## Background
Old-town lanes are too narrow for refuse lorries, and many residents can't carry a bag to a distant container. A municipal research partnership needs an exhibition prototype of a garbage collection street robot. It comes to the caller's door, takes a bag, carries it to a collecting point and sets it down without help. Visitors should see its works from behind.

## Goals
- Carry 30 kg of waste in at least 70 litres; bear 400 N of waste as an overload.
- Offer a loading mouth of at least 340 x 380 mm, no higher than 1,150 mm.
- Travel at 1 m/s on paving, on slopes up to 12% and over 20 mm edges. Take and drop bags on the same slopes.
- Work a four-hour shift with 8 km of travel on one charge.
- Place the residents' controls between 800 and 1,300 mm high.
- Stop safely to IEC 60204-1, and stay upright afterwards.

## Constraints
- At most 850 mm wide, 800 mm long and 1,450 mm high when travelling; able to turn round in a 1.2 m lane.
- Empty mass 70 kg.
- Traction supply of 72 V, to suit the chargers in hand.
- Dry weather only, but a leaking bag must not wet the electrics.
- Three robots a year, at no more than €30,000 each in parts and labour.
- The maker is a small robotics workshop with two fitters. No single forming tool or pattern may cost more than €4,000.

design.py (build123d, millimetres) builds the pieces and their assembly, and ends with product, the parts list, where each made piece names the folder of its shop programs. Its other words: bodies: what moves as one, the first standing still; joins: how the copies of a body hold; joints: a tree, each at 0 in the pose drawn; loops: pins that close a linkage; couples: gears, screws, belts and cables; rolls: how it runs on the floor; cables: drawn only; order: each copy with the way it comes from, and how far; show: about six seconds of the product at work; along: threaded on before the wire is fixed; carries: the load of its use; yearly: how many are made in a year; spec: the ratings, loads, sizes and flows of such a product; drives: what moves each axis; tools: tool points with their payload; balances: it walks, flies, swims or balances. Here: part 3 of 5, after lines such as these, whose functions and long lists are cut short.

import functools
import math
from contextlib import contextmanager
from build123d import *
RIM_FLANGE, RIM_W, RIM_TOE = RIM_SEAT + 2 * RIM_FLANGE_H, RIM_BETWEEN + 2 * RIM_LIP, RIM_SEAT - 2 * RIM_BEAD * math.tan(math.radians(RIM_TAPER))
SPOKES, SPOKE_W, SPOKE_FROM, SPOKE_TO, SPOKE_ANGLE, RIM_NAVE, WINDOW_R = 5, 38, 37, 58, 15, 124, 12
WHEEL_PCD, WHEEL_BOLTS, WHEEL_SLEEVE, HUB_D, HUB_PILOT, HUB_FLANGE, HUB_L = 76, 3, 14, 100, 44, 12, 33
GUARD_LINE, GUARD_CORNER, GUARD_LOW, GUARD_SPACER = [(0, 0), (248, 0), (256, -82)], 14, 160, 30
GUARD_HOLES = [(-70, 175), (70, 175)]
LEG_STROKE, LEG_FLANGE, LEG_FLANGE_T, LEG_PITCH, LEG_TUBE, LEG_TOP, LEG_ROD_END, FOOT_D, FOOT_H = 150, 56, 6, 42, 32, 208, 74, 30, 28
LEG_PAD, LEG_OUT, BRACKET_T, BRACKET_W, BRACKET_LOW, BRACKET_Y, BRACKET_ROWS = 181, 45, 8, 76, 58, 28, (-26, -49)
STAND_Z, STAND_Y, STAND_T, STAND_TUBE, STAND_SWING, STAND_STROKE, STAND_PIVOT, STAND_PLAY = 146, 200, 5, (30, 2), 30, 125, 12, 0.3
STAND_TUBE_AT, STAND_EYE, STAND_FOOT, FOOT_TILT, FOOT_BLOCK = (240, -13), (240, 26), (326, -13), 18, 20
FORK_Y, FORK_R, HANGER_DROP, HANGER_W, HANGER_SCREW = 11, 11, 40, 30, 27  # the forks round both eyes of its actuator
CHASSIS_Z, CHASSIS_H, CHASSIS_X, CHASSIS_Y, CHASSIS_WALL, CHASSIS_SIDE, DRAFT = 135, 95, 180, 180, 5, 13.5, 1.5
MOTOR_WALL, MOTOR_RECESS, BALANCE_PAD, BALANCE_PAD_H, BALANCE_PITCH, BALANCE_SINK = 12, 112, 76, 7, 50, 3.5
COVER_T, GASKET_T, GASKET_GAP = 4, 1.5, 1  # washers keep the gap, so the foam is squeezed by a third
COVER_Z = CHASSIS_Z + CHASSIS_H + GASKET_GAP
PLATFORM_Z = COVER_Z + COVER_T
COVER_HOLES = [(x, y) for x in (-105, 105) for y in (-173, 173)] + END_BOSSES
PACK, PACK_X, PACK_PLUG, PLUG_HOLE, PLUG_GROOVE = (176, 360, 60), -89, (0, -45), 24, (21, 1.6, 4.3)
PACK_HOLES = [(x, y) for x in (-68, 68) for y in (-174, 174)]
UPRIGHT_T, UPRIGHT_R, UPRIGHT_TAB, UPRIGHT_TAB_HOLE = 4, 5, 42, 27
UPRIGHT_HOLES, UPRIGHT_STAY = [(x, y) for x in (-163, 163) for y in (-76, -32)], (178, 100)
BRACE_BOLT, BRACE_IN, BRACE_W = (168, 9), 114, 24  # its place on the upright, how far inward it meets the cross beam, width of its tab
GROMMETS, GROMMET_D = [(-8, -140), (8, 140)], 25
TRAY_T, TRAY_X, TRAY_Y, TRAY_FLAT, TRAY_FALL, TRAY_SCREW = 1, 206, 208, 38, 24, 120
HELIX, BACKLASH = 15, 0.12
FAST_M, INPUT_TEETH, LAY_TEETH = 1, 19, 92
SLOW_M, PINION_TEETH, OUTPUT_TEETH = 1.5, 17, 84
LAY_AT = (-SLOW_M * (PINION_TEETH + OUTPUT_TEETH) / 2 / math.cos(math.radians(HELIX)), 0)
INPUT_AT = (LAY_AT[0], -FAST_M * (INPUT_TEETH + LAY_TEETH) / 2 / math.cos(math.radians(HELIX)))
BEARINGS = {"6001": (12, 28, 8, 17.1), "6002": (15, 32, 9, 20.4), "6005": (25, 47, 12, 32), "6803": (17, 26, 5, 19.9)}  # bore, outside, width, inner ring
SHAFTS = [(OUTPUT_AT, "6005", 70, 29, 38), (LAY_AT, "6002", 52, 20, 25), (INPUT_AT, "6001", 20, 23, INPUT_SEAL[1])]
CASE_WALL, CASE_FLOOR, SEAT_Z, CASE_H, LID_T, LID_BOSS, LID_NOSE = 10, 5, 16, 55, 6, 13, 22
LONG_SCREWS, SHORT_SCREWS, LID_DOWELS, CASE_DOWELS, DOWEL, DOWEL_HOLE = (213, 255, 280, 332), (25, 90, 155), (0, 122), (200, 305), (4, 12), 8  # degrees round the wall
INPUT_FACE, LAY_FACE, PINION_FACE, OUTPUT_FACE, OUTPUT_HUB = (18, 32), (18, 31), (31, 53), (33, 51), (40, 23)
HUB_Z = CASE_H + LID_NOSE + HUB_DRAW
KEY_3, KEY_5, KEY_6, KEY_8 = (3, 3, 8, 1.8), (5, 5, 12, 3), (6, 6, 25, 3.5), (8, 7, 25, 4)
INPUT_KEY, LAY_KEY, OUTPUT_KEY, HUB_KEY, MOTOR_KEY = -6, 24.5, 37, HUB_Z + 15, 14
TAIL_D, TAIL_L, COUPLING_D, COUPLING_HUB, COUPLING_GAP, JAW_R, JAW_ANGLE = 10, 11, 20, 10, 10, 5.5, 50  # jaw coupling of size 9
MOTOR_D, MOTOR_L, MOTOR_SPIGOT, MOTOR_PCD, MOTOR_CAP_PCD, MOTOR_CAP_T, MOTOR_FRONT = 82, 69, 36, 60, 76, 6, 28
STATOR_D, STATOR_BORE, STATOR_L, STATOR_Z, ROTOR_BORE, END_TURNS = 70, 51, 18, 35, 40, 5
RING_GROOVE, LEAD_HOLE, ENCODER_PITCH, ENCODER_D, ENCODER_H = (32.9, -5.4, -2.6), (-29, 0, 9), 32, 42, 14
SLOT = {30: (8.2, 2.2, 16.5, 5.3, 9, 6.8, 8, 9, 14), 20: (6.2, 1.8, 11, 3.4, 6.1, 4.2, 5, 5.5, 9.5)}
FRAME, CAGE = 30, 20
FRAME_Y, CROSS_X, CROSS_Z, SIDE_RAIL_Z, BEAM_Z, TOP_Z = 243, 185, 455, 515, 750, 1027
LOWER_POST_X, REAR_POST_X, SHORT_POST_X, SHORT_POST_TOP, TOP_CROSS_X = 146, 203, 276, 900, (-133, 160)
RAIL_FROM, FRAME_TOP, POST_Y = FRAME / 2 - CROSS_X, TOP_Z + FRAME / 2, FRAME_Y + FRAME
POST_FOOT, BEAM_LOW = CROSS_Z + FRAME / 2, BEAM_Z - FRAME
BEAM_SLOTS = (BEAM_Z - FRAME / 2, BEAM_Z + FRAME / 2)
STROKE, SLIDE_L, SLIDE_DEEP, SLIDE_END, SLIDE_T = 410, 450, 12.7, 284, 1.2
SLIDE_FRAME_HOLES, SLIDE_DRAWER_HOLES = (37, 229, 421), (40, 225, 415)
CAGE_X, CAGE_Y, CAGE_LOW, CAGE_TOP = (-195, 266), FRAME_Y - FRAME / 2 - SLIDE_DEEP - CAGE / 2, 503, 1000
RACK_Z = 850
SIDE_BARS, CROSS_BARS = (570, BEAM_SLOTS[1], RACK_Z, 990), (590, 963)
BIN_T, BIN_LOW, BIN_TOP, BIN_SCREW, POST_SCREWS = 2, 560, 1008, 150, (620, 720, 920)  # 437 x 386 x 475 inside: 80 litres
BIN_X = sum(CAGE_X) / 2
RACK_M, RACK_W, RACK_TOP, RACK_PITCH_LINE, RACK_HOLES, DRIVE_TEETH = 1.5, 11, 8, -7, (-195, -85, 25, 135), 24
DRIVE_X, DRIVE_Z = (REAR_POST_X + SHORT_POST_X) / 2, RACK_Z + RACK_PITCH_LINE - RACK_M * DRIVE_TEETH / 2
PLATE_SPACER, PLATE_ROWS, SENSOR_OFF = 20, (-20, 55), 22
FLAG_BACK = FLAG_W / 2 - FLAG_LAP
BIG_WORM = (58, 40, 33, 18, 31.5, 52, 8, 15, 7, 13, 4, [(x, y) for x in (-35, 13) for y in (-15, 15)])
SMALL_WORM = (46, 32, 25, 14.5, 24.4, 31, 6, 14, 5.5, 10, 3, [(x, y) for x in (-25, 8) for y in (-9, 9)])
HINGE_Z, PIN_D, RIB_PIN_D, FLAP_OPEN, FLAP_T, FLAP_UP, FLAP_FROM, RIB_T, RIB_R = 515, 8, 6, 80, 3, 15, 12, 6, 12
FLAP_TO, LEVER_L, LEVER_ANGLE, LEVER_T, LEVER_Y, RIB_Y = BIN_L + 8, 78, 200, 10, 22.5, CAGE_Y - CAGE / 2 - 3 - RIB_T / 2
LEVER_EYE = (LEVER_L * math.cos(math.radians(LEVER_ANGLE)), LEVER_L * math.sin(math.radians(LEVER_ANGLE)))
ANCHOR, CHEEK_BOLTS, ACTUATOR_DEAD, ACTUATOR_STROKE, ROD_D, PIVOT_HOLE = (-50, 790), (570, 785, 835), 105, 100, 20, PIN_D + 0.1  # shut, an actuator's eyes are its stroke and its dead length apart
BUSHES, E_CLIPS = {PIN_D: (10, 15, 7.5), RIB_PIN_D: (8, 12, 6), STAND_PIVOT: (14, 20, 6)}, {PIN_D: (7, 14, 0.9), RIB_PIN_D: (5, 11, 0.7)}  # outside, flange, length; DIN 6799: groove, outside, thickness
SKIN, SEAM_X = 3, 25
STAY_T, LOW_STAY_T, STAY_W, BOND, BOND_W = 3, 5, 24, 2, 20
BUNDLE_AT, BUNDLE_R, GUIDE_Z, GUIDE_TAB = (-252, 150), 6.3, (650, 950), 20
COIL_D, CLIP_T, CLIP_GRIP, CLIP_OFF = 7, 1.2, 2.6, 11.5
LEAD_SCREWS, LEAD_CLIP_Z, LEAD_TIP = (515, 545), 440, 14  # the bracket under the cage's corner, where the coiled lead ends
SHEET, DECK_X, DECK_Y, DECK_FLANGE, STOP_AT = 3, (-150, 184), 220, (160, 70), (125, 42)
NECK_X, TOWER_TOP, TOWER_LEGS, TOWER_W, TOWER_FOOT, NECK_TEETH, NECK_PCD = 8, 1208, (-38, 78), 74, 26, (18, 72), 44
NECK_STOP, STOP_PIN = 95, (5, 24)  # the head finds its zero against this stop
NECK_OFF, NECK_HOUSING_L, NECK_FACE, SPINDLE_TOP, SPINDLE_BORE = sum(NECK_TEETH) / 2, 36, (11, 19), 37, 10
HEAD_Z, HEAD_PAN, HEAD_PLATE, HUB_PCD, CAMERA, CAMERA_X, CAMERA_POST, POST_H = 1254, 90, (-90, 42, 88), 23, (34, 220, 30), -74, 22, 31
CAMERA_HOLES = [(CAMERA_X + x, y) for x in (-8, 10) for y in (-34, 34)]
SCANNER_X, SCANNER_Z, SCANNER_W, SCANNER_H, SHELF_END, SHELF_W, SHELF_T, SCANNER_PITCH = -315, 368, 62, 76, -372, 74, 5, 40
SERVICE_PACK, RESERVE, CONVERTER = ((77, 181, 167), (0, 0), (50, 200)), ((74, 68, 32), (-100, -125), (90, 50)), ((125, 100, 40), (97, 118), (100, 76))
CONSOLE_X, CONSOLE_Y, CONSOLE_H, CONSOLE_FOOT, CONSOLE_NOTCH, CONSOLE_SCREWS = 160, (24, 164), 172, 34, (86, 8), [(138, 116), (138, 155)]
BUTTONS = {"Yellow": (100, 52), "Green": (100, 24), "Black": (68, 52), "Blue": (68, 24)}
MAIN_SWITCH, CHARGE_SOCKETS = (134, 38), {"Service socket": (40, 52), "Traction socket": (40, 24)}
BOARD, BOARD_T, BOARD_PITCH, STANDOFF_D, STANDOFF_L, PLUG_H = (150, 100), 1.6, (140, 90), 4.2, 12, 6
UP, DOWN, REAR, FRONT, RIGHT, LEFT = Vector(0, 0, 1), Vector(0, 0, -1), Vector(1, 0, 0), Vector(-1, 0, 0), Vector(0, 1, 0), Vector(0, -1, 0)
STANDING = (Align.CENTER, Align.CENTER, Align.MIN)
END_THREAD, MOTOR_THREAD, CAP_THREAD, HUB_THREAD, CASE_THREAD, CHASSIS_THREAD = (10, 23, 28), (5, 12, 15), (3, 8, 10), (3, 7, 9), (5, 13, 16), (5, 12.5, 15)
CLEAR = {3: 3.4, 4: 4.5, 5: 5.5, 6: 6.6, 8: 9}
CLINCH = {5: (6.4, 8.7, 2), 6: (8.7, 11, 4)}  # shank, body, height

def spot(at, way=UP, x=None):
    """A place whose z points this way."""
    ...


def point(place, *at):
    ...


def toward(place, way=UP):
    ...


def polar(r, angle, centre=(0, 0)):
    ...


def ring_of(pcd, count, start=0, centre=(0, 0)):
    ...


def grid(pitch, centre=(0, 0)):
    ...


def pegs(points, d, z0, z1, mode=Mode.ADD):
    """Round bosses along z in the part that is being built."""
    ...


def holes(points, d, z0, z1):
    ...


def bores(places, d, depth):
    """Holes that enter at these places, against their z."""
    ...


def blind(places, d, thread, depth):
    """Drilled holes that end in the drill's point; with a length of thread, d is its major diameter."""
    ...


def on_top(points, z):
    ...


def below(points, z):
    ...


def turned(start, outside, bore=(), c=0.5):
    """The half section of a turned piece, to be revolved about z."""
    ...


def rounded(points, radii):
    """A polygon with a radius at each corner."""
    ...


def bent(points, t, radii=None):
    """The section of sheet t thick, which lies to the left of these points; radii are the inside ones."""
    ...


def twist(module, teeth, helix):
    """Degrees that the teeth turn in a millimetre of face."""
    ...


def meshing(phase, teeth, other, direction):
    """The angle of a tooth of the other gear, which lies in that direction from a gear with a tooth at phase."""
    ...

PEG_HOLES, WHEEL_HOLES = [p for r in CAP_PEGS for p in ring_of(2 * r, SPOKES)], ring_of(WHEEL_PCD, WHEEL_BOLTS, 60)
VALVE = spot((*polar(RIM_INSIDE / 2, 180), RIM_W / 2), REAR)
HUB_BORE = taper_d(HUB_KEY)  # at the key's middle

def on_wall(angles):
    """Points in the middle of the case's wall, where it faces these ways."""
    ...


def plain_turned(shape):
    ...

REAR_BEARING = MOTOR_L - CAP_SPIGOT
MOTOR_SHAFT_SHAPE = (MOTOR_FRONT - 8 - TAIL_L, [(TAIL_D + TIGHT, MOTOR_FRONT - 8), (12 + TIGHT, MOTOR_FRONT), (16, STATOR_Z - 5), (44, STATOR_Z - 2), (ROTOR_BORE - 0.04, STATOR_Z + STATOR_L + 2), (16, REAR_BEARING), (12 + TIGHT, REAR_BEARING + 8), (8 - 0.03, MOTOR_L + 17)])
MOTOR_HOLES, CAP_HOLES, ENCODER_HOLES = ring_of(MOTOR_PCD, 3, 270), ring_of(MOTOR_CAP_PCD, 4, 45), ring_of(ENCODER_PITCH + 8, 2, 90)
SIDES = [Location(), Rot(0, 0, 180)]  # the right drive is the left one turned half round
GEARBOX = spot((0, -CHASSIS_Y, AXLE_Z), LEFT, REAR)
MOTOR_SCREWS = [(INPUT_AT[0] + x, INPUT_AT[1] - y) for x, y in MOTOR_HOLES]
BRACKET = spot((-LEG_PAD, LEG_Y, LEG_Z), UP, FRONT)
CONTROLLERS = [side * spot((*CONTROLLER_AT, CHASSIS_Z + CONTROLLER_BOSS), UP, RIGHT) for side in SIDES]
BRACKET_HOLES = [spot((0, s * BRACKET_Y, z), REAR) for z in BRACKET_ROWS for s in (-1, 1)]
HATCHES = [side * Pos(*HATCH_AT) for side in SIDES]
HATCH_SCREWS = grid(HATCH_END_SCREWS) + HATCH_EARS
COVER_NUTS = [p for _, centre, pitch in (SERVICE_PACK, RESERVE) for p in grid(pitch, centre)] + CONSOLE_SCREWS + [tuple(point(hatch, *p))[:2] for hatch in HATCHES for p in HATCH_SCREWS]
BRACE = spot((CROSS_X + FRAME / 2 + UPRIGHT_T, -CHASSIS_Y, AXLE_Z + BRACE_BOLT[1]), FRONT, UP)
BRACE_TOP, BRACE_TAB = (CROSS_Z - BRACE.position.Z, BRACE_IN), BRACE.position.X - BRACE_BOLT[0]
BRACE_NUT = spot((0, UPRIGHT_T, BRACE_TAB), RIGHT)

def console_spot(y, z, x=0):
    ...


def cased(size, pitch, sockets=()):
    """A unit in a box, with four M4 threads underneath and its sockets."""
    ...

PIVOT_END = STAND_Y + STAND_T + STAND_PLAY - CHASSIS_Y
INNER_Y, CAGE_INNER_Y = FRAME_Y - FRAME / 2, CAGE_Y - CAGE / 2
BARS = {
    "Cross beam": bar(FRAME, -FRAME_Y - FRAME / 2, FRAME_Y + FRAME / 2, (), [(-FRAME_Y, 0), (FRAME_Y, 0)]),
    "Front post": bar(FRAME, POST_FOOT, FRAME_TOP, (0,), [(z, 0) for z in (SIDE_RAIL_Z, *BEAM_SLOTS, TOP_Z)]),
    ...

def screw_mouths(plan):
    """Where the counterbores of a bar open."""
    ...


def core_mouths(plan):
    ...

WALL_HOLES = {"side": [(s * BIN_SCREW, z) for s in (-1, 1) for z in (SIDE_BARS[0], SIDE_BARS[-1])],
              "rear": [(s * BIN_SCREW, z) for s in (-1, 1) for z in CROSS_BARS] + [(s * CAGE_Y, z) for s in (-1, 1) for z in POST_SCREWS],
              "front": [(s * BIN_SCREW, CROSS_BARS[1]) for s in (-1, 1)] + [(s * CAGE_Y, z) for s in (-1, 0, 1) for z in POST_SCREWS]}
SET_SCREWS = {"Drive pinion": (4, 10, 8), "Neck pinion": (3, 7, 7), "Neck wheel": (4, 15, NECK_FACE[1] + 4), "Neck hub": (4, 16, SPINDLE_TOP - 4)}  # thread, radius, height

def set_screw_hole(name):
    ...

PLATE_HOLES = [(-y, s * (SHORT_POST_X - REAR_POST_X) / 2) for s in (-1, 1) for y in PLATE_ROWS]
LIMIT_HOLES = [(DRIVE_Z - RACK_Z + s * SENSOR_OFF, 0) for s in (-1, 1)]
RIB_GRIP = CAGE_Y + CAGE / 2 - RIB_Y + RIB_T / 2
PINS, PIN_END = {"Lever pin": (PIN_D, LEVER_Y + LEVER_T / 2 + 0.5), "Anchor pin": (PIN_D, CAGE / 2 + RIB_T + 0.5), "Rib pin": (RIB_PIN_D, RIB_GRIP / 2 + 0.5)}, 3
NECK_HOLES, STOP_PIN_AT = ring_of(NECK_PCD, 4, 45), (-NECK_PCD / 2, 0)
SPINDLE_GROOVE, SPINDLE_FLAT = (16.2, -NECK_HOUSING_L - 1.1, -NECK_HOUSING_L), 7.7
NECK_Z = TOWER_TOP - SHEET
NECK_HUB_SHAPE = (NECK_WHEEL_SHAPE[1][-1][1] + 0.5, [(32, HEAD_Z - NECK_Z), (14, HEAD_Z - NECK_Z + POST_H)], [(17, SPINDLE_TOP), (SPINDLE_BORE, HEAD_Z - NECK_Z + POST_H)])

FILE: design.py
def make_neck_hub():
    with BuildPart() as hub:
        revolve(turned(*NECK_HUB_SHAPE))
        blind(on_top(ring_of(HUB_PCD, 3, 60), HEAD_Z - NECK_Z), *HUB_THREAD)
        set_screw_hole("Neck hub")
    return hub.part


def make_head_plate():
    front, rear, wide = HEAD_PLATE
    with BuildPart() as plate:
        extrude(rounded([(front, -wide / 2), (rear, -wide / 2), (rear, wide / 2), (front, wide / 2)], [8, 36, 36, 8]), amount=SHEET)
        holes([(0, 0)], 14.2, 0, SHEET)
        holes(ring_of(HUB_PCD, 3, 60) + CAMERA_HOLES, CLEAR[3], 0, SHEET)
    return plate.part


LENSES = [spot((CAMERA_X - CAMERA[0] / 2, y, CAMERA[2] / 2), FRONT) for y in (-58, 58)]


def make_camera():
    with BuildPart() as camera:
        with Locations((CAMERA_X, 0, 0)):
            Box(*CAMERA, align=STANDING)
        fillet(camera.edges(), 5)
        bores(LENSES, 16, 3)
        with Locations(spot((CAMERA_X + CAMERA[0] / 2, 0, CAMERA[2] / 2), REAR)):
            Cylinder(5, 12)  # socket
        holes(CAMERA_HOLES, 3, 0, 8)
    return camera.part


def make_camera_lens():
    return plain_turned((-3, [(16, 1)]))


SCANNER_HOLES, SHELF_SCREWS = grid((SCANNER_PITCH, SCANNER_PITCH)), (-22, 22)


def make_scanner_shelf():
    back, high = -CROSS_X - FRAME / 2 - SCANNER_X, CROSS_Z + 12 - SCANNER_Z
    with BuildPart() as shelf:
        extrude(Plane.XZ * bent([(SHELF_END - SCANNER_X, -SHELF_T), (back, -SHELF_T), (back, high)], SHELF_T, [1.5 * SHELF_T]), amount=SHELF_W / 2, both=True)
        fillet(shelf.edges().filter_by(Axis.Z).group_by(Axis.X)[0], 6)
        holes(SCANNER_HOLES, CLEAR[4], -SHELF_T, 0)
        bores([spot((back, y, CROSS_Z - SCANNER_Z), REAR) for y in SHELF_SCREWS], CLEAR[6], SHELF_T)
    return shelf.part


def make_scanner_body():
    with BuildPart() as body:
        add(cased((SCANNER_W, SCANNER_W, SCANNER_H), (SCANNER_PITCH, SCANNER_PITCH), [spot((SCANNER_W / 2, y, 24), REAR) for y in (-12, 12)]))
    return body.part


def make_scanner_collar():
    with BuildPart() as collar:
        with BuildSketch(Plane.XY.offset(SCANNER_H)):
            RectangleRounded(SCANNER_W - 2, SCANNER_W - 2, 10)
        extrude(amount=8)
        chamfer(collar.edges().group_by(Axis.Z)[-1], 2)
    return collar.part


def make_scanner_head():
    with BuildPart() as head:
        with Locations((0, 0, SCANNER_H + 8)):
            Cone(23, 26, 38, align=STANDING)
        pegs([(0, 0)], 52, SCANNER_H + 46, SCANNER_H + 56)
        fillet(head.edges().group_by(Axis.Z)[-1], 4)
    return head.part


def make_range_sensor(hole, flange):
    with BuildPart() as sensor:
        revolve(turned(-14, [(hole - 0.2, 0.15), (flange, 4)], c=0))
        fillet(sensor.edges().group_by(Axis.Z)[-1], 2.5)
        holes([(-flange / 5, 0), (flange / 5, 0)], flange / 3.5, 2, 4)  # sender and receiver
    return sensor.part


GUIDE_EYE = (-CROSS_X - FRAME / 2 - BUNDLE_AT[0], BUNDLE_AT[1] - FRAME_Y)


def make_cable_guide():
    """On a front post; x points forward, and the eye takes a grommet"""
    x, y = GUIDE_EYE
    with BuildPart() as guide:
        extrude(Plane.XZ * bent([(0, GUIDE_TAB + 10), (0, 0), (x + 20, 0)], COVER_T), amount=20 - y, both=True)
        extrude(rounded([(0, -12), (x - 19, -12), (x - 19, y - 19), (x + 19, y - 19), (x + 19, y + 19), (x - 4, 12), (0, 12)], [0, 6, 18, 18, 30, 12, 0]), amount=GUIDE_TAB + 10, mode=Mode.INTERSECT)
        holes([GUIDE_EYE], GROMMET_D, 0, COVER_T)
        bores([spot((COVER_T, 0, GUIDE_TAB), REAR)], CLEAR[6], COVER_T)
    return guide.part


def make_lead_bracket():
    """On the back of a cage post; y points up from its clip."""
    rows, end = [z - LEAD_CLIP_Z for z in LEAD_SCREWS], CAGE / 2
    half = [(LEAD_TIP / 2, -end), (end, CAGE_LOW - LEAD_CLIP_Z), (end, rows[-1] + end)]
    with BuildPart() as bracket:
        extrude(rounded(half + [(-x, y) for x, y in half[::-1]], [5, 0, 3, 3, 0, 5]), amount=SHEET)
        holes([(0, y) for y in rows], CLEAR[4], 0, SHEET)
        holes([(0, 0)], 4, 0, SHEET)
    return bracket.part


# ---------------------------------------------------------------- standard parts

def make_screw(kind, d, length):
    head, high, key = {"ISO4762": {3: (5.5, 3, 2.5), 4: (7, 4, 3), 5: (8.5, 5, 4), 6: (10, 6, 5), 8: (13, 8, 6), 10: (16, 10, 8)},
                       "ISO7380": {3: (5.7, 1.65, 2), 4: (7.6, 2.2, 2.5), 5: (9.5, 2.75, 3), 6: (10.5, 3.3, 4)}, "ISO4026": {3: (3, 0, 1.5), 4: (4, 0, 2)}}[kind][d]
    top = {"ISO4762": [(head / 2, 0), (head / 2, 0.9 * high), (head / 2 - 0.1 * high, high)], "ISO7380": [(head / 2, 0), (head / 2, 0.15 * high), (0.45 * head, 0.4 * high), (0.34 * head, 0.8 * high), (0.22 * head, high)], "ISO4026": []}[kind]
    tip = min(0.12 * d, 0.6)
    with BuildPart() as piece:
        with BuildSketch(Plane.XZ):
            Polygon((0, -length), (d / 2 - tip, -length), (d / 2, tip - length), (d / 2, 0), *top, (0, high), align=None)
        revolve(axis=Axis.Z)
        with BuildSketch(Plane.XY.offset(high)):
            RegularPolygon(key / 2, 6, major_radius=False)
        extrude(amount=-0.55 * (high or d), mode=Mode.SUBTRACT)
    return piece.part


def make_sleeve(bore, outside, length, start=0):
    return plain_turned((start, [(outside, length)], [(bore, length)], 0))


def make_lock_nut(d, flats=8, high=4.7, over=6.2):
    with BuildPart() as nut:
        with BuildSketch():
            RegularPolygon(flats / 2, 6, major_radius=False)
        extrude(amount=high)
        pegs([(0, 0)], 0.9 * flats, high, over)
        holes([(0, 0)], d, 0, over)
    return nut.part


def make_clinch_nut(d):
    shank, body, high = CLINCH[d]
    return plain_turned((-0.9, [(shank, 0), (body, high)], [(d, high)], 0))


HAMMER = {30: (16, 7.8, 4.2, 1.8, 1.6), 20: (10, 5.8, 3.1, 1.3, 1.3)}  # length, width, thickness, bevel, neck


def make_hammer_nut(size, d):
    # the leaf spring on its back, which keeps it in place in the slot, is left out
    length, w, t, bevel, neck = HAMMER[size]
    half = [(length / 2 - bevel, -t), (length / 2, bevel - t), (length / 2, 0), (w / 2, 0), (w / 2, neck)]
    with BuildPart() as nut:
        with BuildSketch(Plane.YZ):
            Polygon(*half, *[(-y, z) for y, z in half[::-1]], align=None)
        extrude(amount=w / 2, both=True)
        holes([(0, 0)], d, -t, neck)
    return nut.part


def make_bearing_ring(name, outer):
    """The row of balls is drawn as a rib of the outer ring, which runs in the inner ring's groove"""
    bore, outside, width, inner = BEARINGS[name]
    shield, groove = inner + 0.3 * (outside - inner), inner - 0.8
    if outer:
        return plain_turned((0, [(outside, width)], [(shield, 0.3), (inner + 0.1, 0.4 * width), (groove + 0.1, 0.6 * width), (inner + 0.1, width - 0.3), (shield, width)], 0))
    return plain_turned((0, [(inner, 0.4 * width - 0.05), (groove, 0.6 * width + 0.05), (inner, width)], [(bore, width)], 0))


def make_circlip():
    inner, lug, band, across = SPINDLE_GROOVE[0] / 2, 3.8, 2.3, 3.35
    with BuildPart() as ring:
        with BuildSketch() as flat:
            with Locations((0, 0.2 * band)):
                Circle(inner + 0.8 * band)
            with Locations((-across, -0.6 * inner), (across, -0.6 * inner)):
                Rectangle(3.4, inner + lug, align=(Align.CENTER, Align.MAX))
            Circle(inner + lug, mode=Mode.INTERSECT)
            Circle(inner, mode=Mode.SUBTRACT)
            Rectangle(3.3, inner + 2 * lug, align=(Align.CENTER, Align.MAX), mode=Mode.SUBTRACT)
            fillet(flat.vertices(), 0.15 * band)
            with Locations(*[(s * across, -math.sqrt((inner + lug - 1.7) ** 2 - across**2)) for s in (-1, 1)]):
                Circle(0.85, mode=Mode.SUBTRACT)  # for the pliers
        extrude(amount=1)
    return ring.part


def make_bond_pad():
    with BuildPart() as pad:
        Box(BOND_W, BOND_W, BOND, align=STANDING)
    return pad.part


def make_cable_clip():
    """The lead runs along y, and the screw stands at +x."""
    r, b, end = (COIL_D + CLIP_T) / 2, 1 + CLIP_T / 2, CLIP_OFF + 5
    loop, leg = r + CLIP_T / 2, CLIP_GRIP - CLIP_T / 2
    fall = math.degrees(math.asin((loop - leg - b) / (r + b)))
    x = polar(r + b, fall)[0]
    with BuildPart() as clip:
        with BuildLine(Plane.XZ) as band:
            Line((end, CLIP_T / 2), (0, CLIP_T / 2))
            CenterArc((0, loop), r, -90, -270 - fall)
            CenterArc((x, leg + b), b, 180 - fall, 90 + fall)
            Line((x, leg), (end, leg))
        with BuildSketch(Plane((end, 0, CLIP_T / 2), RIGHT, FRONT)):
            Rectangle(10, CLIP_T)
        sweep(path=band.line)
        holes([(CLIP_OFF, 0)], 4.4, -1, 5)
        fillet(clip.edges().filter_by(Axis.Z).group_by(Axis.X)[-1], 4)
    return clip.part


def make_e_clip(d):
    groove, outside, t = E_CLIPS[d]
    with BuildPart() as ring:
        add(make_sleeve(groove, outside, t))
        Box(outside, 0.85 * groove, 3 * t, align=(Align.MIN, Align.CENTER, Align.CENTER), mode=Mode.SUBTRACT)
    return ring.part


# ---------------------------------------------------------------- putting it together

PLACES, BODIES, ORDER, JOINS, STOCK, SLOTS = {}, {"frame": []}, [], [], {}, {}
BENCHES = [(ORDER, "frame")]
FLIP, OUT = Rot(180, 0, 0), (LEFT, RIGHT)


def triple(v):
    return [round(c, 3) + 0.0 for c in v]

def copy_of(name, place, body=None):
    PLACES.setdefault(name, []).append(place)
    BODIES.setdefault(body or BENCHES[-1][1], []).append(f"{name}-{len(PLACES[name])}")
    return f"{name}-{len(PLACES[name])}"


def copies(name, piece):
    return [place * piece for place in PLACES[name]]


def put(labels, *moves, **more):
    """A step of the order; the moves lead from the place outward."""
    way = {"path": [triple(m) for m in moves]} if len(moves) > 1 else {"from": triple(moves[0].normalized()), "travel": round(moves[0].length, 1)} if moves else {}
    BENCHES[-1][0].append({"put": labels, **way, **more})


def fit(name, place, *moves, body=None, **more):
    label = copy_of(name, place, body)
    put([label], *moves, **more)
    return label


def fit_all(name, places, travel, body=None):
    """Copies that come along their own z."""
    labels, ways = [copy_of(name, place, body) for place in places], {}
    for label, place in zip(labels, places):
        ways.setdefault(tuple(triple(toward(place))), []).append(label)
    for way, row in ways.items():
        put(row, Vector(way) * travel)
    return labels


@contextmanager
def bench(name, *moves, body=None, **more):
    """What is built aside and goes on as one."""
    BENCHES.append(([], body or BENCHES[-1][1]))
    yield BENCHES[-1][0]
    ORDER.append({"group": name, "steps": BENCHES.pop()[0]})
    put(["@" + name], *moves, **more)


def join(kind, labels, to):
    JOINS.extend([label, to, kind] for label in labels)


def stock(name, bought, **more):
    STOCK[name] = {"bought": bought, **more}
    return name


def threads(d, places, depth, male=False, pitch=None):
    pitch = pitch or {3: 0.5, 4: 0.7, 5: 0.8, 6: 1, 8: 1.25}[d]
    return [{"male": male, "d": d, "pitch": pitch, "from": triple(place.position), "to": triple(point(place, 0, 0, -depth))} for place in places]


SCREW_KINDS = {"Screw": "ISO4762", "Button screw": "ISO7380", "Set screw": "ISO4026"}
WASHERS = {"Washer M4": (4.3, 9, 0.8), "Small washer M5": (5.3, 9, GASKET_GAP), "Washer M6": (6.4, 12, 1.6), "Large washer M6": (6.4, 18, 1.6), "Large washer M8": (8.4, 24, 2), "Thick washer M10": (10.5, 28, 4)}


def screws(kind, d, length, places, washer=None, body=None, moves=()):
    # every screw that has no lock nut has a locking patch on its thread, which isn't drawn
    if washer:
        fit_all(washer, places, length, body)
        places = [place * Pos(0, 0, WASHERS[washer][2]) for place in places]
    name = stock(f"{kind} M{d}x{length}", f"{SCREW_KINDS[kind]} M{d}x{length}", finish="stainless steel" if kind == "Button screw" else "zinc steel")
    return [fit(name, place, *moves, body=body) for place in places] if moves else fit_all(name, places, length + 12, body)


def at(frame, places):
    return [frame * place for place in places]


def clinched(d, places, sheet):
    join("press", fit_all(stock(f"Clinch nut M{d}", f"CLINCH M{d}"), places, 10), sheet)


def bolts(d, length, places, grip):
    screws("Screw", d, length, places)
    fit_all(stock(f"Lock nut M{d}", f"ISO7040 M{d}"), [place * Pos(0, 0, -grip) * FLIP for place in places], 20)


def through_panel(name, place, nut, sheet=SHEET):
    fit(name, place, toward(place) * 50)
    fit(nut, place * Pos(0, 0, -sheet) * FLIP, toward(place) * -36)


def clipped(name, place, travel):
    d, clip = PINS[name]
    fit(name, place, toward(place) * travel)
    for s in (-1, 1):
        fit(stock(f"E-clip {E_CLIPS[d][0]}", f"DIN6799 {E_CLIPS[d][0]}"), spot(point(place, 0, 0, s * clip), toward(place) * s, REAR), FRONT * 20)


def bearing(name, place, way, shaft, body):
    """The inner ring is pressed on its shaft; the outer one stays with the frame."""
    rings = [copy_of(stock(f"Bearing {name} {ring}", f"BEARING {name}"), place, on) for ring, on in (("inner", body), ("outer", "frame"))]
    put(rings, way)
    if shaft:
        join("press", rings[:1], shaft)
    return rings


def key(sizes, shaft, d, z):
    w, h, length, deep = sizes
    place = shaft * spot((d / 2 - deep, 0, z), REAR, UP)
    return fit(stock(f"Key {w}x{h}x{length}", f"parallel key DIN6885 A {w} x {h} x {length}, steel C45", material="steel C45", finish="steel"), place, toward(place) * 15)


def set_screw(name, place, flat, length):
    d, _, z = SET_SCREWS[name]
    screws("Set screw", d, length, [place * spot((flat + length, 0, z), REAR)])


def screwed_board(name, place, travel):
    fit(name, place, toward(place) * travel)
    screws("Screw", 3, 8, at(place, on_top(grid(BOARD_PITCH), BOARD_T)))


def on_gasket(name, place, holes):
    """Foam, and the washers that keep its gap, under a plate at this place."""
    fit(name, place * Pos(0, 0, -(GASKET_T + GASKET_GAP) / 2), UP * 20)
    fit_all("Small washer M5", at(place, on_top(holes, -GASKET_GAP)), 10)


def actuator_between(anchor, eye, stroke):
    """The place of its housing, and how far its rod is out."""
    return spot(anchor, eye - anchor, (eye - anchor).cross(RIGHT)), (eye - anchor).length - stroke - ACTUATOR_DEAD


def rail(name, place, *moves):
    """A profile; the nuts that its slots get are slid in before it goes on."""
    with bench(f"{name} {len(PLACES.get(name, ())) + 1}".lower(), *moves) as steps:
        label = fit(name, place)
    SLOTS[label] = (steps, place, BARS[name], BENCHES[-1][1])
    return label


def into_slot(label, kind, d, length, places, grip, washer=None, moves=()):
    steps, place, plan, body = SLOTS[label]
    size, along = plan["size"], toward(place)
    slot = round(SLOT[size][0])
    name = stock(f"Slot {slot} nut M{d}", f"hammer nut with a retaining leaf for profile {size}, slot {slot}, M{d}, steel", material="mild steel", finish="zinc steel", threads=threads(d, [Pos(0, 0, HAMMER[size][4])], HAMMER[size][2] + HAMMER[size][4]))
    if len(steps) == 1:
        steps.append({"put": [], "from": triple(along), "travel": plan["length"] + 10})
    steps[1]["put"] += [copy_of(name, spot(point(p, 0, 0, -grip - SLOT[size][1]), toward(p), along), body) for p in places]
    screws(kind, d, length, places, washer, moves=moves)


def clip_lead(label, place, length):
    fit("Cable clip", place * Pos(-CLIP_OFF, 0, 0), toward(place) * 15)
    into_slot(label, "Button screw", 4, length, [place * Pos(0, 0, CLIP_GRIP)], CLIP_GRIP, "Washer M4")


def seats(label, *rows):
    """Where the heads of a profile's own screws bear."""
    _, place, plan, _ = SLOTS[label]
    return [place * screw_mouths(plan)[k] * Pos(0, 0, -SLOT[plan["size"]][4]) for k in rows]


def end_caps(label, *ends):
    _, place, plan, _ = SLOTS[label]
    join("press", [fit("End cap", mouth, toward(mouth) * 15) for mouth in at(place, core_mouths(plan | {"tapped": ends}))], label)  # the pegs are ribbed


SIDE_NAMES, LEG_SEAT = ("left", "right"), BRACKET * Pos(LEG_OUT, 0, 0)
LAY_ANGLE = meshing(SPOKE_ANGLE, OUTPUT_TEETH, PINION_TEETH, 180) - (OUTPUT_FACE[0] - PINION_FACE[0]) * twist(SLOW_M, PINION_TEETH, -HELIX)
INPUT_ANGLE = meshing(LAY_ANGLE, LAY_TEETH, INPUT_TEETH, 270)
MOTOR = Pos(*INPUT_AT, -MOTOR_WALL) * FLIP
RIM_Z = HUB_Z + HUB_FLANGE - SPOKE_FROM


def build_motor(box, side):
    motor, body = box * MOTOR, f"{side} motor"
    inward, turning = toward(motor), motor * Rot(0, 0, 90 - INPUT_ANGLE)
    with bench(f"{side} motor", inward * 32, inward * 32 + UP * 130):
        housing = fit("Motor housing", motor)
        put([copy_of(name, motor * Pos(0, 0, STATOR_Z)) for name in ("Stator", "Windings")], inward * 50)
        join("glue", [f"Stator-{len(PLACES['Stator'])}"], housing)
        with bench(f"{side} rotor", inward * 80, body=body):
            shaft = fit("Motor shaft", turning)
            join("glue", [fit("Rotor", turning * Pos(0, 0, STATOR_Z), inward * 60)], shaft)
            bearing("6001", motor * Pos(0, 0, MOTOR_FRONT - 8), inward * -30, shaft, body)
            bearing("6001", motor * Pos(0, 0, REAR_BEARING), inward * 30, shaft, body)
            key(KEY_3, turning, TAIL_D, MOTOR_KEY)
        fit("Wave washer", motor * Pos(0, 0, REAR_BEARING + 8), inward * 30)
        cap = motor * Pos(0, 0, MOTOR_L)
        fit("Motor cap", cap, inward * 30)
        screws("Screw", 3, 12, at(cap, on_top(CAP_HOLES, MOTOR_CAP_T)))
        hub = turning * Pos(0, 0, MOTOR_SHAFT_SHAPE[0] + COUPLING_HUB) * FLIP
        join("press", [fit("Coupling hub", hub, inward * -35, body=body)], shaft)  # with the anvil on the shaft's tail
        disc = copy_of("Encoder disc", cap * Pos(0, 0, MOTOR_CAP_T), body)
        put([disc, copy_of("Encoder case", cap * Pos(0, 0, MOTOR_CAP_T))], inward * 20)
        join("glue", [disc], shaft)
        screws("Screw", 3, 8, at(cap, on_top(ENCODER_HOLES, MOTOR_CAP_T + 2)))
        fit("Coupling spider", hub, inward * -25, body=body)
        fit(stock("Motor ring", f"ORING {MOTOR_SPIGOT - 4}x2"), motor * Pos(0, 0, sum(RING_GROOVE[1:]) / 2), inward * -20)
    screws("Screw", 5, 16, at(box, on_top(MOTOR_SCREWS, -5.5)))


def build_gearbox(box, side):
    out = toward(box)
    frames = [box * Pos(*shaft[0]) * Rot(0, 0, angle) for shaft, angle in zip(SHAFTS, (SPOKE_ANGLE, LAY_ANGLE, INPUT_ANGLE))]
    bodies = [f"{side} {name}" for name in ("wheel", "lay shaft", "motor")]

    def bearing_on(k, shaft, z, travel):
        bearing(SHAFTS[k][1], frames[k] * Pos(0, 0, z), out * travel, shaft, bodies[k])

    def screwed_into(k, module, teeth, helix):
        """A wheel goes in along its own helix, past the pinion that is there already."""
        return {"body": bodies[k], "lead": round(360 / twist(module, teeth, helix), 1), "at": triple(frames[k].position)}
    dowel, seats = stock("Dowel", f"ISO2338 {DOWEL[0]}x{DOWEL[1]}"), [SEAT_Z - BEARINGS[name][2] for _, name, *_ in SHAFTS]
    with bench(f"{side} gearbox", out * 30):
        case = fit("Gear case", box)
        join("press", fit_all(dowel, at(box, on_top(on_wall(LID_DOWELS), CASE_H - 7)), 15) + fit_all(dowel, at(box, below(on_wall(CASE_DOWELS), 6)), 15), case)
        with bench(f"{side} input pinion", out * 75, body=bodies[2]):
            pinion = fit("Input pinion", frames[2])
            bearing_on(2, pinion, seats[2], -30)
        with bench(f"{side} lay shaft", out * 75, **screwed_into(1, FAST_M, LAY_TEETH, -HELIX)):
            lay = fit("Lay shaft", frames[1])
            key(KEY_5, frames[1], 15, LAY_KEY)
            join("press", [fit("Lay wheel", frames[1], out * -30)], lay)
            fit("Lay spacer", frames[1] * Pos(0, 0, SEAT_Z), out * -20)
            bearing_on(1, lay, seats[1], -30)
        with bench(f"{side} output shaft", out * 75, **screwed_into(0, SLOW_M, OUTPUT_TEETH, HELIX)):
            output = fit("Output shaft", frames[0])
            key(KEY_8, frames[0], 25, OUTPUT_KEY)
            join("press", [fit("Output wheel", frames[0], out * -55)], output)
            fit("Output spacer", frames[0] * Pos(0, 0, SEAT_Z), out * -25)
            bearing_on(0, output, seats[0], -30)
            bearing_on(0, output, CASE_H, 65)
        # the wheels can't pass these two bearings, so they are pressed on in the case, with an anvil through its floor on each shaft's end
        bearing_on(1, lay, CASE_H, 65)
        bearing_on(2, pinion, CASE_H, 65)
        join("press", [fit("Sealing cap", box * Pos(*LAY_AT, 0.5), out * -25)], case)
        join("press", [fit("Input seal", box * Pos(*INPUT_AT, 0.5), out * -25)], case)
        BENCHES.append((BENCHES[-1][0], bodies[2]))
        key(KEY_3, frames[2], TAIL_D, INPUT_KEY)
        join("press", [fit("Coupling hub", frames[2] * Pos(0, 0, COUPLING_HUB - TAIL_L) * FLIP, out * -20)], pinion)  # with the anvil on the pinion's outer end
        BENCHES.pop()
        for centre, name, *_ in SHAFTS:
            fit(f"Shim {name}", box * Pos(*centre, CASE_H + BEARINGS[name][2]), out * 60)
        # packed with semi-fluid grease, and the lid set on liquid gasket
        lid = fit("Gear lid", box * Pos(0, 0, CASE_H), out * 65)
        screws("Screw", 5, 16, at(box, on_top(on_wall(SHORT_SCREWS), CASE_H + LID_T)))
        join("press", [fit("Shaft seal", box * Pos(0, 0, CASE_H + LID_NOSE - 0.5) * FLIP, out * 50)], lid)
    screws("Screw", 5, 70, at(box, on_top(on_wall(LONG_SCREWS), CASE_H + LID_T)))


STAND = spot((0, 0, STAND_Z), LEFT, REAR)
STAND_EYE_AT, HANGER_AT = point(STAND, *STAND_EYE), Vector(CROSS_X, 0, CROSS_Z - FRAME / 2)
STAND_ACTUATOR, STAND_ROD_OUT = actuator_between(HANGER_AT + DOWN * HANGER_DROP, STAND_EYE_AT, STAND_STROKE)
STAND_FEET = [Pos(STAND_FOOT[0], out.Y * (STAND_Y + STAND_T + FOOT_BLOCK / 2), STAND_Z + STAND_FOOT[1]) * Rot(0, -FOOT_TILT, 0) for out in OUT]


def build_front_leg():
    foot = LEG_SEAT * Pos(0, 0, -LEG_ROD_END)
    with bench("front leg", FRONT * 60):
        fit("Front leg bracket", BRACKET)
        put([copy_of("Leg cylinder", LEG_SEAT), copy_of("Leg rod", foot, "front leg")], UP * 90)
        screws("Screw", 5, 14, at(LEG_SEAT, on_top(grid((LEG_PITCH, LEG_PITCH)), LEG_FLANGE_T)))
        fit("Rubber foot", foot, DOWN * 25, body="front leg")
    screws("Screw", 6, 16, [BRACKET * hole * Pos(0, 0, BRACKET_T) for hole in BRACKET_HOLES])


def build_stand():
    pivots = [spot(STAND.position + out * CHASSIS_Y, out) for out in OUT]
    with bench("rear stand", DOWN * 60, body="rear leg"):
        with bench("stand weldment"):  # fillet welds
            tube = fit("Stand tube", STAND * Pos(*STAND_TUBE_AT))
            join("weld", [fit("Stand lug", STAND * Pos(*STAND_EYE, z), UP * 20) for z in (FORK_Y, -FORK_Y - STAND_T)], tube)
            arms = [fit("Stand arm", STAND * Pos(0, 0, z), out * 20) for z, out in zip((STAND_Y, -STAND_Y - STAND_T), OUT)]
            join("weld", arms, tube)
            for arm, place, out in zip(arms, STAND_FEET, OUT):
                join("weld", [fit("Foot block", place, out * 20)], arm)
        fit_all("Rubber foot", STAND_FEET, -25)
        for arm, out in zip(arms, OUT):
            join("press", fit_all("Stand bush", [spot(STAND.position + out * STAND_Y, -out)], 9), arm)
        fit_all("Stand pivot", pivots, -15, "frame")
    screws("Screw", 6, 40, [pivot * Pos(0, 0, PIVOT_END) for pivot in pivots], "Large washer M6")


def build_base():
    chassis, cover = Pos(0, 0, CHASSIS_Z), Pos(0, 0, COVER_Z)
    fit("Chassis", chassis)
    for side, name in zip(SIDES, SIDE_NAMES):
        build_motor(side * GEARBOX, name)
    fit("Balance unit", chassis * Pos(0, 0, BALANCE_PAD_H), UP * 110)
    screws("Button screw", 4, 10, at(chassis, below(grid((BALANCE_PITCH, BALANCE_PITCH)), BALANCE_SINK)))
    for place in CONTROLLERS:
        screwed_board("Motor controller", place, 110)
    on_gasket("Cover gasket", cover, COVER_HOLES)
    with bench("chassis cover", UP * 60):
        plate = fit("Chassis cover", cover)
        clinched(5, at(cover, below(COVER_NUTS, 0)), plate)
        join("snap", fit_all("Grommet", at(cover, on_top(GROMMETS, 0)), 15), plate)
    screws("Screw", 5, 16, on_top(COVER_HOLES, PLATFORM_Z))
    for side, name in zip(SIDES, SIDE_NAMES):
        build_gearbox(side * GEARBOX, name)
    build_front_leg()
    for side, name, hatch in zip(SIDES, SIDE_NAMES, HATCHES):
        pack, lid = side * Pos(PACK_X, 0, CHASSIS_Z), hatch * Pos(0, 0, PLATFORM_Z + GASKET_GAP)
        with bench(f"{name} pack", DOWN * 30):
            fit("Traction pack", pack)
            fit(stock("Plug ring", f"ORING {PLUG_GROOVE[0]}x2"), pack * Pos(*PACK_PLUG, sum(PLUG_GROOVE[1:]) / 2), UP * 20)
        screws("Screw", 5, 40, at(pack, below(PACK_HOLES, -30)))
        on_gasket("Hatch gasket", lid, HATCH_SCREWS)  # pack and controller are plugged through the open hatch
        fit("Hatch lid", lid, UP * 20)
        screws("Screw", 5, 12, at(lid, on_top(HATCH_SCREWS, SHEET)))
    for name, (_, centre, pitch) in (("Reserve converter", RESERVE), ("Service pack", SERVICE_PACK)):
        fit(name, Pos(*centre, PLATFORM_Z), UP * 100)
        screws("Screw", 5, 12, on_top(grid(pitch, centre), PLATFORM_Z + 4))
    console = Pos(CONSOLE_X, 0, PLATFORM_Z)
    with bench("console", UP * 180):
        fit("Console", console)
        for colour, place in BUTTONS.items():
            through_panel(f"{colour} button", console * console_spot(*place), "Button nut")
        for name, place in CHARGE_SOCKETS.items():
            through_panel(name, console * console_spot(*place), "Socket nut")
        through_panel("Main switch", console * console_spot(*MAIN_SWITCH), "Switch nut")
        fit("Converter", console * console_spot(*CONVERTER[1]), REAR * 20)
        screws("Button screw", 4, 8, [console * console_spot(*p, -SHEET) * FLIP for p in grid(CONVERTER[2], CONVERTER[1])])
    screws("Screw", 5, 12, on_top(CONSOLE_SCREWS, PLATFORM_Z + SHEET))
    for side, name in zip(SIDES, SIDE_NAMES):
        box = side * GEARBOX
        with bench(f"{name} upright", toward(box) * 130):
            clinched(5, at(box, below(GUARD_HOLES, 0)), fit("Upright", box))
        screws("Screw", 6, 16, at(box, on_top(UPRIGHT_HOLES, UPRIGHT_T)))
    build_stand()


def build_wheels():
    for side, name in zip(SIDES, SIDE_NAMES):
        box, body = side * GEARBOX, f"{name} wheel"
        out, shaft = toward(box), box * Rot(0, 0, SPOKE_ANGLE)
        hub, rim = shaft * Pos(0, 0, HUB_Z), shaft * Pos(0, 0, RIM_Z)
        with bench(f"{name} mudguard", out * 120):
            fit("Mudguard", box * Pos(0, 0, UPRIGHT_T + GUARD_SPACER) * Rot(0, 180, 0))
            fit_all("Guard spacer", at(box, below(GUARD_HOLES, UPRIGHT_T + GUARD_SPACER)), 10)
        screws("Button screw", 5, 40, at(box, on_top(GUARD_HOLES, UPRIGHT_T + GUARD_SPACER + SKIN)))
        BENCHES.append((ORDER, body))
        key(KEY_6, shaft, HUB_BORE, HUB_KEY)
        fit("Wheel hub", hub, out * 45)
        screws("Screw", 10, 25, [hub * Pos(0, 0, HUB_L)], "Thick washer M10")
        with bench(f"{name} wheel", out * 110):
            wheel = fit("Rim", rim)
            join("press", fit_all("Wheel sleeve", at(rim, on_top(WHEEL_HOLES, 0)), 30), wheel)
            join("snap", fit_all("Tyre valve", [rim * VALVE], -40), wheel)
            join("press", [fit("Tyre", rim * Pos(0, 0, RIM_W / 2), out * 90)], wheel)  # levered over the flange, and seated by its air
            join("glue", fit_all("Spoke cap", [rim * Rot(0, 0, 360 * k / SPOKES) * Pos(0, 0, SPOKE_TO) for k in range(SPOKES)], 30), wheel)
        screws("Screw", 8, 35, at(rim, on_top(WHEEL_HOLES, SPOKE_TO)), "Large washer M8")
        BENCHES.pop()


# clips of the drawer's lead
LEAD_BRACKET = spot((CAGE_X[1] + CAGE / 2, -CAGE_Y, LEAD_CLIP_Z), REAR, RIGHT)
LEAD_CLIP = LEAD_BRACKET * Pos(0, 0, SHEET)
FRAME_CLIP = spot((SHORT_POST_X + FRAME / 2, -POST_Y, 820), REAR, RIGHT)
BAR_CLIPS = [spot((x, -CAGE_Y - CAGE / 2, SIDE_BARS[0]), LEFT, DOWN) for x in (190, 15, -160)]
POST_CLIPS = [spot((CAGE_X[0] - CAGE / 2, -CAGE_Y, z), FRONT, LEFT) for z in (640, 810)]


def build_frame():
    for x, side in zip((-CROSS_X, CROSS_X), SIDES[::-1]):
        with bench(f"cross beam at {x}", UP * 70):
            beam = rail("Cross beam", spot((x, -FRAME_Y - FRAME / 2, CROSS_Z), RIGHT, DOWN))
            for hanger in [Pos(HANGER_AT) * turn * Pos(0, FORK_Y, 0) for turn in SIDES] * (x > 0):
                fit("Stand hanger", hanger, DOWN * 20)
                into_slot(beam, "Button screw", 6, 12, at(hanger, below([(0, HANGER_SCREW)], -STAND_T)), STAND_T)
        into_slot(beam, "Button screw", 6, 12, below([(x, s * (CHASSIS_Y + UPRIGHT_TAB_HOLE)) for s in (-1, 1)], CROSS_Z - FRAME / 2 - UPRIGHT_T), UPRIGHT_T)
        end_caps(beam, 0, 1)
        brace = side * BRACE
        with bench(f"knee brace at {x}", toward(brace) * -60):
            clinched(6, [brace * BRACE_NUT], fit("Knee brace", brace))
        into_slot(beam, "Button screw", 6, 12, at(brace, below([BRACE_TOP], 0)), UPRIGHT_T)
        screws("Screw", 6, 16, [side * GEARBOX * Pos(*BRACE_BOLT, UPRIGHT_T)])
    put([copy_of("Stand actuator", STAND_ACTUATOR, "stand actuator"), copy_of("Stand actuator rod", STAND_ACTUATOR * Pos(0, 0, STAND_ROD_OUT), "stand actuator rod")], REAR * 120)
    for eye, body in ((STAND_ACTUATOR.position, "frame"), (STAND_EYE_AT, "rear leg")):
        BENCHES.append((ORDER, body))
        clipped("Anchor pin", spot(eye, LEFT), 45)
        BENCHES.pop()
    fit("Drip tray", Pos(0, 0, POST_FOOT), UP * 60)
    for k, x in enumerate((-CROSS_X, CROSS_X), 1):
        into_slot(f"Cross beam-{k}", "Button screw", 6, 10, on_top([(x, s * TRAY_SCREW) for s in (-1, 1)], POST_FOOT + TRAY_T), TRAY_T, "Washer M6")
    for k, (out, side) in enumerate(zip(OUT, SIDE_NAMES)):
        y = out.Y * FRAME_Y
        with bench(f"{side} side frame", UP * 40):
            post = rail("Front post", spot((-CROSS_X, y, POST_FOOT), UP, FRONT))
            low = rail("Side rail", spot((RAIL_FROM, y, SIDE_RAIL_Z), REAR, UP), REAR * 30)
            screws("Screw", 8, 40, seats(post, 0))
            rail("Rail riser", Pos(CROSS_X, y, POST_FOOT), DOWN * 30)
            screws("Screw", 8, 35, seats(low, 1))
            rail("Lower post", Pos(LOWER_POST_X, y, SIDE_RAIL_Z + FRAME / 2), UP * 30)
            screws("Screw", 8, 40, seats(low, 0))
            beam = rail("Slide beam", spot((RAIL_FROM, y, BEAM_Z), REAR, UP), out * 40)
            screws("Screw", 8, 40, seats(post, 1, 2))
            screws("Screw", 8, 70, seats(beam, 0))
            top = rail("Top rail", spot((RAIL_FROM, y, TOP_Z), REAR, out), REAR * 30)
            screws("Screw", 8, 40, seats(post, 3))
            for name, x in (("Rear post", REAR_POST_X), ("Short post", SHORT_POST_X)):
                outer = rail(name, spot((x, out.Y * POST_Y, BEAM_LOW), UP, out), out * 30)
                for holder, rows in ((beam, (0, 1)), (top, (2,)))[:1 + (name == "Rear post")]:
                    into_slot(holder, "Screw", 6, 30, seats(outer, *rows), FRAME - SLOT[FRAME][4], "Washer M6")
                end_caps(outer, 0, 1)
            for label in (post, low, beam, top):
                end_caps(label, 1)
        screws("Screw", 8, 40, seats("Cross beam-1", k))
        screws("Screw", 8, 35, seats("Cross beam-2", k))
    for k, x in enumerate(TOP_CROSS_X):
        rail("Top cross", spot((x, -INNER_Y, TOP_Z), RIGHT, UP), UP * 40)
        screws("Screw", 8, 40, seats("Top rail-1", k) + seats("Top rail-2", k))
    shelf = Pos(SCANNER_X, 0, SCANNER_Z)
    with bench("scanner", FRONT * 60):
        fit("Scanner shelf", shelf)
        put([copy_of(f"Scanner {part}", shelf) for part in ("body", "collar", "head")], UP * 30)
        screws("Button screw", 4, 10, at(shelf, below(SCANNER_HOLES, -SHELF_T)))
    into_slot("Cross beam-1", "Button screw", 6, 12, [spot((-CROSS_X - FRAME / 2 - SHELF_T, y, CROSS_Z), FRONT) for y in SHELF_SCREWS], SHELF_T)
    for k, (out, way) in enumerate(zip(OUT, (UP, DOWN)), 1):
        for z in GUIDE_Z:
            guide = spot((-CROSS_X - FRAME / 2, out.Y * FRAME_Y, z), way, FRONT)
            with bench(f"cable guide {k} at {z}", FRONT * 40):
                plate = fit("Cable guide", guide)
                join("snap", fit_all("Grommet", [guide * Pos(*GUIDE_EYE)], 15), plate)
            into_slot(f"Front post-{k}", "Button screw", 6, 12, [guide * spot((COVER_T, 0, GUIDE_TAB), REAR)], COVER_T)
    clip_lead("Short post-1", FRAME_CLIP, 10)


HINGE = spot((CAGE_X[0], 0, HINGE_Z), LEFT, REAR)
ANCHOR_AT, EYE_AT = Vector(CAGE_X[0] + ANCHOR[0], 0, ANCHOR[1]), point(HINGE, *LEVER_EYE)
ACTUATOR, ROD_OUT = actuator_between(ANCHOR_AT, EYE_AT, ACTUATOR_STROKE)
SLIDES = [spot((SLIDE_END, out.Y * INNER_Y, BEAM_SLOTS[1]), -out, REAR) for out in OUT]
PLATES = [spot((DRIVE_X, out.Y * (POST_Y - FRAME / 2 - PLATE_SPACER), DRIVE_Z), -out, DOWN) for out in OUT]
CAGE_OUTER_Y = CAGE_Y + CAGE / 2


def build_cage():
    bars = {}
    walls = {side: spot((x, y, BIN_LOW), inward, UP.cross(inward)) for side, x, y, inward in (*((side, BIN_X, out.Y * CAGE_INNER_Y, -out) for side, out in zip(SIDE_NAMES, OUT)), ("rear", CAGE_X[1] - CAGE / 2, 0, FRONT), ("front", CAGE_X[0] + CAGE / 2, 0, REAR))}

    def skirted(side, wall, skirt, way):
        with bench(f"{side} wall", way):
            sheet = fit(wall, walls[side])
            join("glue", fit_all(skirt, [walls[side] * Pos(0, 0, BIN_T)], 10), sheet)
    for out, side, names in zip(OUT, SIDE_NAMES, ("AB", "BA")):
        with bench(f"{side} cage side", *[out * 30] * (out == RIGHT)):
            front = bars["front", out.Y * CAGE_Y] = rail(f"Cage post {names[0]}", spot((CAGE_X[0], out.Y * CAGE_Y, CAGE_LOW), UP, FRONT))
            for k, z in enumerate(SIDE_BARS):
                bars[side, z] = rail("Cage side bar", spot((CAGE_X[0] + CAGE / 2, out.Y * CAGE_Y, z), REAR, UP), REAR * 30)
                screws("Screw", 5, 25, seats(front, k))
            rear = bars["rear", -out.Y * CAGE_Y] = rail(f"Cage post {names[1]}", spot((CAGE_X[1], out.Y * CAGE_Y, CAGE_LOW), UP, REAR), REAR * 30)
            screws("Screw", 5, 25, seats(rear, 0, 1, 2, 3))
        if out == LEFT:
            for z in CROSS_BARS:
                bars["rear", z] = rail("Cage rear bar", spot((CAGE_X[1], -CAGE_INNER_Y, z), RIGHT, UP), RIGHT * 30)
            brow = bars["front", CROSS_BARS[1]] = rail("Cage front bar", spot((CAGE_X[0], -CAGE_INNER_Y, CROSS_BARS[1]), RIGHT, UP), RIGHT * 30)
        screws("Screw", 5, 25, seats(rear, 4, 5) + seats(front, 5))
        if out == LEFT:
            bars["front", 0] = rail("Cage middle post", Pos(CAGE_X[0], 0, BIN_LOW), FRONT * 30)
            screws("Screw", 5, 25, seats(brow, 0))
            for end in ("rear", "front"):
                skirted(end, f"Bin {end}", "End skirt", RIGHT * 450)
    for side, kind in (("rear", "rear"), ("front", "front"), ("left", "side"), ("right", "side")):
        if kind == "side":
            skirted(side, "Bin side", "Side skirt", UP * 500)
        for u, z in WALL_HOLES[kind]:
            into_slot(bars[side, u if z in POST_SCREWS else z], "Button screw", 4, 8, [walls[side] * Pos(u, z - BIN_LOW, BIN_T)], BIN_T, "Washer M4")
    for holder, places in ((bars["left", SIDE_BARS[0]], BAR_CLIPS), ("Cage post A-1", POST_CLIPS)):
        for place in places:
            clip_lead(holder, place, 8)
    fit("Lead bracket", LEAD_BRACKET, REAR * 20)
    into_slot("Cage post B-1", "Button screw", 4, 8, [LEAD_CLIP * Pos(0, z - LEAD_CLIP_Z) for z in LEAD_SCREWS], SHEET)
    fit("Cable clip", LEAD_CLIP * Pos(-CLIP_OFF, 0, 0), REAR * 15)
    screws("Button screw", 4, 8, [LEAD_CLIP * Pos(0, 0, CLIP_GRIP)], "Washer M4")
    return bars


def build_flap():
    for s in (-1, 1):
        fit("Actuator cheek", HINGE * Pos(0, 0, s * (CAGE + RIB_T) / 2), FRONT * 80)
    bolts(5, 40, [spot((CAGE_X[0], -CAGE / 2 - RIB_T, z), LEFT) for z in CHEEK_BOLTS], CAGE + 2 * RIB_T)
    with bench("flap", DOWN * 60, body="flap"):
        with bench("flap weldment"):
            floor = fit("Flap", Pos(CAGE_X[0], 0, HINGE_Z + FLAP_UP))
            ribs = [(fit(name, HINGE * Pos(0, 0, s * y), DOWN * 30), s * (y + flange * t / 2), s * flange) for name, y, t, flange in (("Flap lever", LEVER_Y, LEVER_T, -1), ("Flap rib", RIB_Y, RIB_T, 1)) for s in (-1, 1)]
            join("weld", [rib for rib, *_ in ribs], floor)
        for rib, y, way in ribs:
            join("press", fit_all("Lever bush" if "lever" in rib else "Rib bush", [spot(point(HINGE, 0, 0, y), LEFT * way)], 9), rib)  # sold oversize, drawn as pressed in
    clipped("Lever pin", HINGE, 70)
    for out in OUT:
        clipped("Rib pin", spot(HINGE.position + out * (CAGE_OUTER_Y - RIB_GRIP / 2), out), 45)
    put([copy_of("Actuator housing", ACTUATOR, "actuator"), copy_of("Actuator rod", ACTUATOR * Pos(0, 0, ROD_OUT), "actuator rod")], FRONT * 60)
    clipped("Anchor pin", spot(ANCHOR_AT, LEFT), 50)
    BENCHES.append((BENCHES[-1][0], "flap"))
    for out in OUT:
        fit("Eye spacer", spot(EYE_AT + out * (ROD_D / 2 + 0.3), out), FRONT * 30)
    clipped("Lever pin", spot(EYE_AT, LEFT), 70)
    BENCHES.pop()

def build_drawer():
    for k, (slide, plate, side) in enumerate(zip(SLIDES, PLATES, SIDE_NAMES), 1):
        put([copy_of("Slide outer", slide), copy_of("Slide middle", slide, f"{side} slide")], toward(slide) * 30)
        into_slot(f"Slide beam-{k}", "Button screw", 4, 8, at(slide, on_top([(-x, 0) for x in SLIDE_FRAME_HOLES], SLIDE_T)), SLIDE_T)
        with bench(f"{side} post plate", toward(plate) * 90):
            if side == "left":
                fit("Limit plate", plate)
                for place in on_top(LIMIT_HOLES, SHEET):
                    through_panel("Limit sensor", plate * place, "Sensor nut")
                    fit("Sensor nut", plate * place, toward(plate) * 20)  # the two nuts set its gap to the flag
            else:
                fit("Drive plate", plate)
                put([copy_of("Drawer motor", plate), copy_of("Drawer motor shaft", plate, "drawer pinion")], toward(plate) * -30)
                screws("Button screw", 4, 10, at(plate, on_top(BIG_WORM[11], SHEET)))
                BENCHES.append((BENCHES[-1][0], "drawer pinion"))
                fit("Drive pinion", plate, toward(plate) * 25)
                set_screw("Drive pinion", plate, BIG_WORM[8] - BIG_WORM[6] / 2, 6)
                BENCHES.pop()
            fit_all("Plate spacer", at(plate, below(PLATE_HOLES, 0)), 10)
        for place in at(plate, on_top(PLATE_HOLES, SHEET)):
            into_slot(f"{'Rear' if place.position.X < DRIVE_X else 'Short'} post-{k}", "Button screw", 6, 30, [place], SHEET + PLATE_SPACER)
    with bench("drawer", REAR * 640, body="drawer"):
        bars = build_cage()
        build_flap()
        for slide, side in zip(SLIDES, SIDE_NAMES):
            fit("Slide inner", slide, toward(slide) * -20)
            into_slot(bars[side, BEAM_SLOTS[1]], "Button screw", 4, 6, at(slide, below([(-x, 0) for x in SLIDE_DRAWER_HOLES], SLIDE_DEEP - SLIDE_T)), SLIDE_T)
        for x, way in ((DRIVE_X + FLAG_BACK, UP), (DRIVE_X - STROKE - FLAG_BACK, DOWN)):
            flag = spot((x, -CAGE_OUTER_Y, RACK_Z), LEFT, way)
            fit("Limit flag", flag, LEFT * 20)
            into_slot(bars["left", RACK_Z], "Button screw", 4, 8, [flag * Pos(0, 0, SHEET)], SHEET)
    BENCHES.append((ORDER, "drawer"))
    rack = spot((BIN_X, CAGE_OUTER_Y + RACK_W / 2, RACK_Z), LEFT, REAR)
    fit("Rack", rack, UP * 20, UP * 20 + REAR * 500)
    into_slot(bars["right", RACK_Z], "Button screw", 4, 16, at(rack, below([(x, 0) for x in RACK_HOLES], -RACK_W / 2)), RACK_W)
    BENCHES.pop()


NECK = Pos(NECK_X, 0, NECK_Z)
NECK_MOTOR = NECK * Pos(0, NECK_OFF)


def build_neck():
    fit("Neck plate", NECK)
    with bench("neck bearing", DOWN * 45):
        housing = fit("Neck housing", NECK)
        join("press", fit_all(stock("Stop pin", f"ISO2338 {STOP_PIN[0]}x{STOP_PIN[1]}"), [NECK * Pos(*STOP_PIN_AT, -7)], 15), housing)
        bearing("6803", NECK * Pos(0, 0, -BEARINGS["6803"][2]), UP * 15, None, "head")
        bearing("6803", NECK * Pos(0, 0, -NECK_HOUSING_L), DOWN * 15, None, "head")
    screws("Button screw", 4, 10, at(NECK, on_top(NECK_HOLES, SHEET)))
    put([copy_of("Neck motor", NECK_MOTOR), copy_of("Neck motor shaft", NECK_MOTOR, "neck pinion")], DOWN * 25)
    screws("Button screw", 3, 8, at(NECK_MOTOR, on_top(SMALL_WORM[11], SHEET)))
    BENCHES.append((BENCHES[-1][0], "neck pinion"))
    fit("Neck pinion", NECK_MOTOR, UP * 25)
    set_screw("Neck pinion", NECK_MOTOR, SMALL_WORM[8] - SMALL_WORM[6] / 2, 4)
    BENCHES[-1] = (BENCHES[-1][0], "head")
    spindle = fit("Neck spindle", NECK, UP * 70)
    join("glue", ["Bearing 6803 inner-1", "Bearing 6803 inner-2"], spindle)
    join("snap", [fit("Circlip", NECK * Pos(0, 0, SPINDLE_GROOVE[2] - 1), DOWN * 15)], spindle)
    fit("Neck wheel", NECK, UP * 40)
    set_screw("Neck wheel", NECK, SPINDLE_FLAT, 6)
    BENCHES.pop()
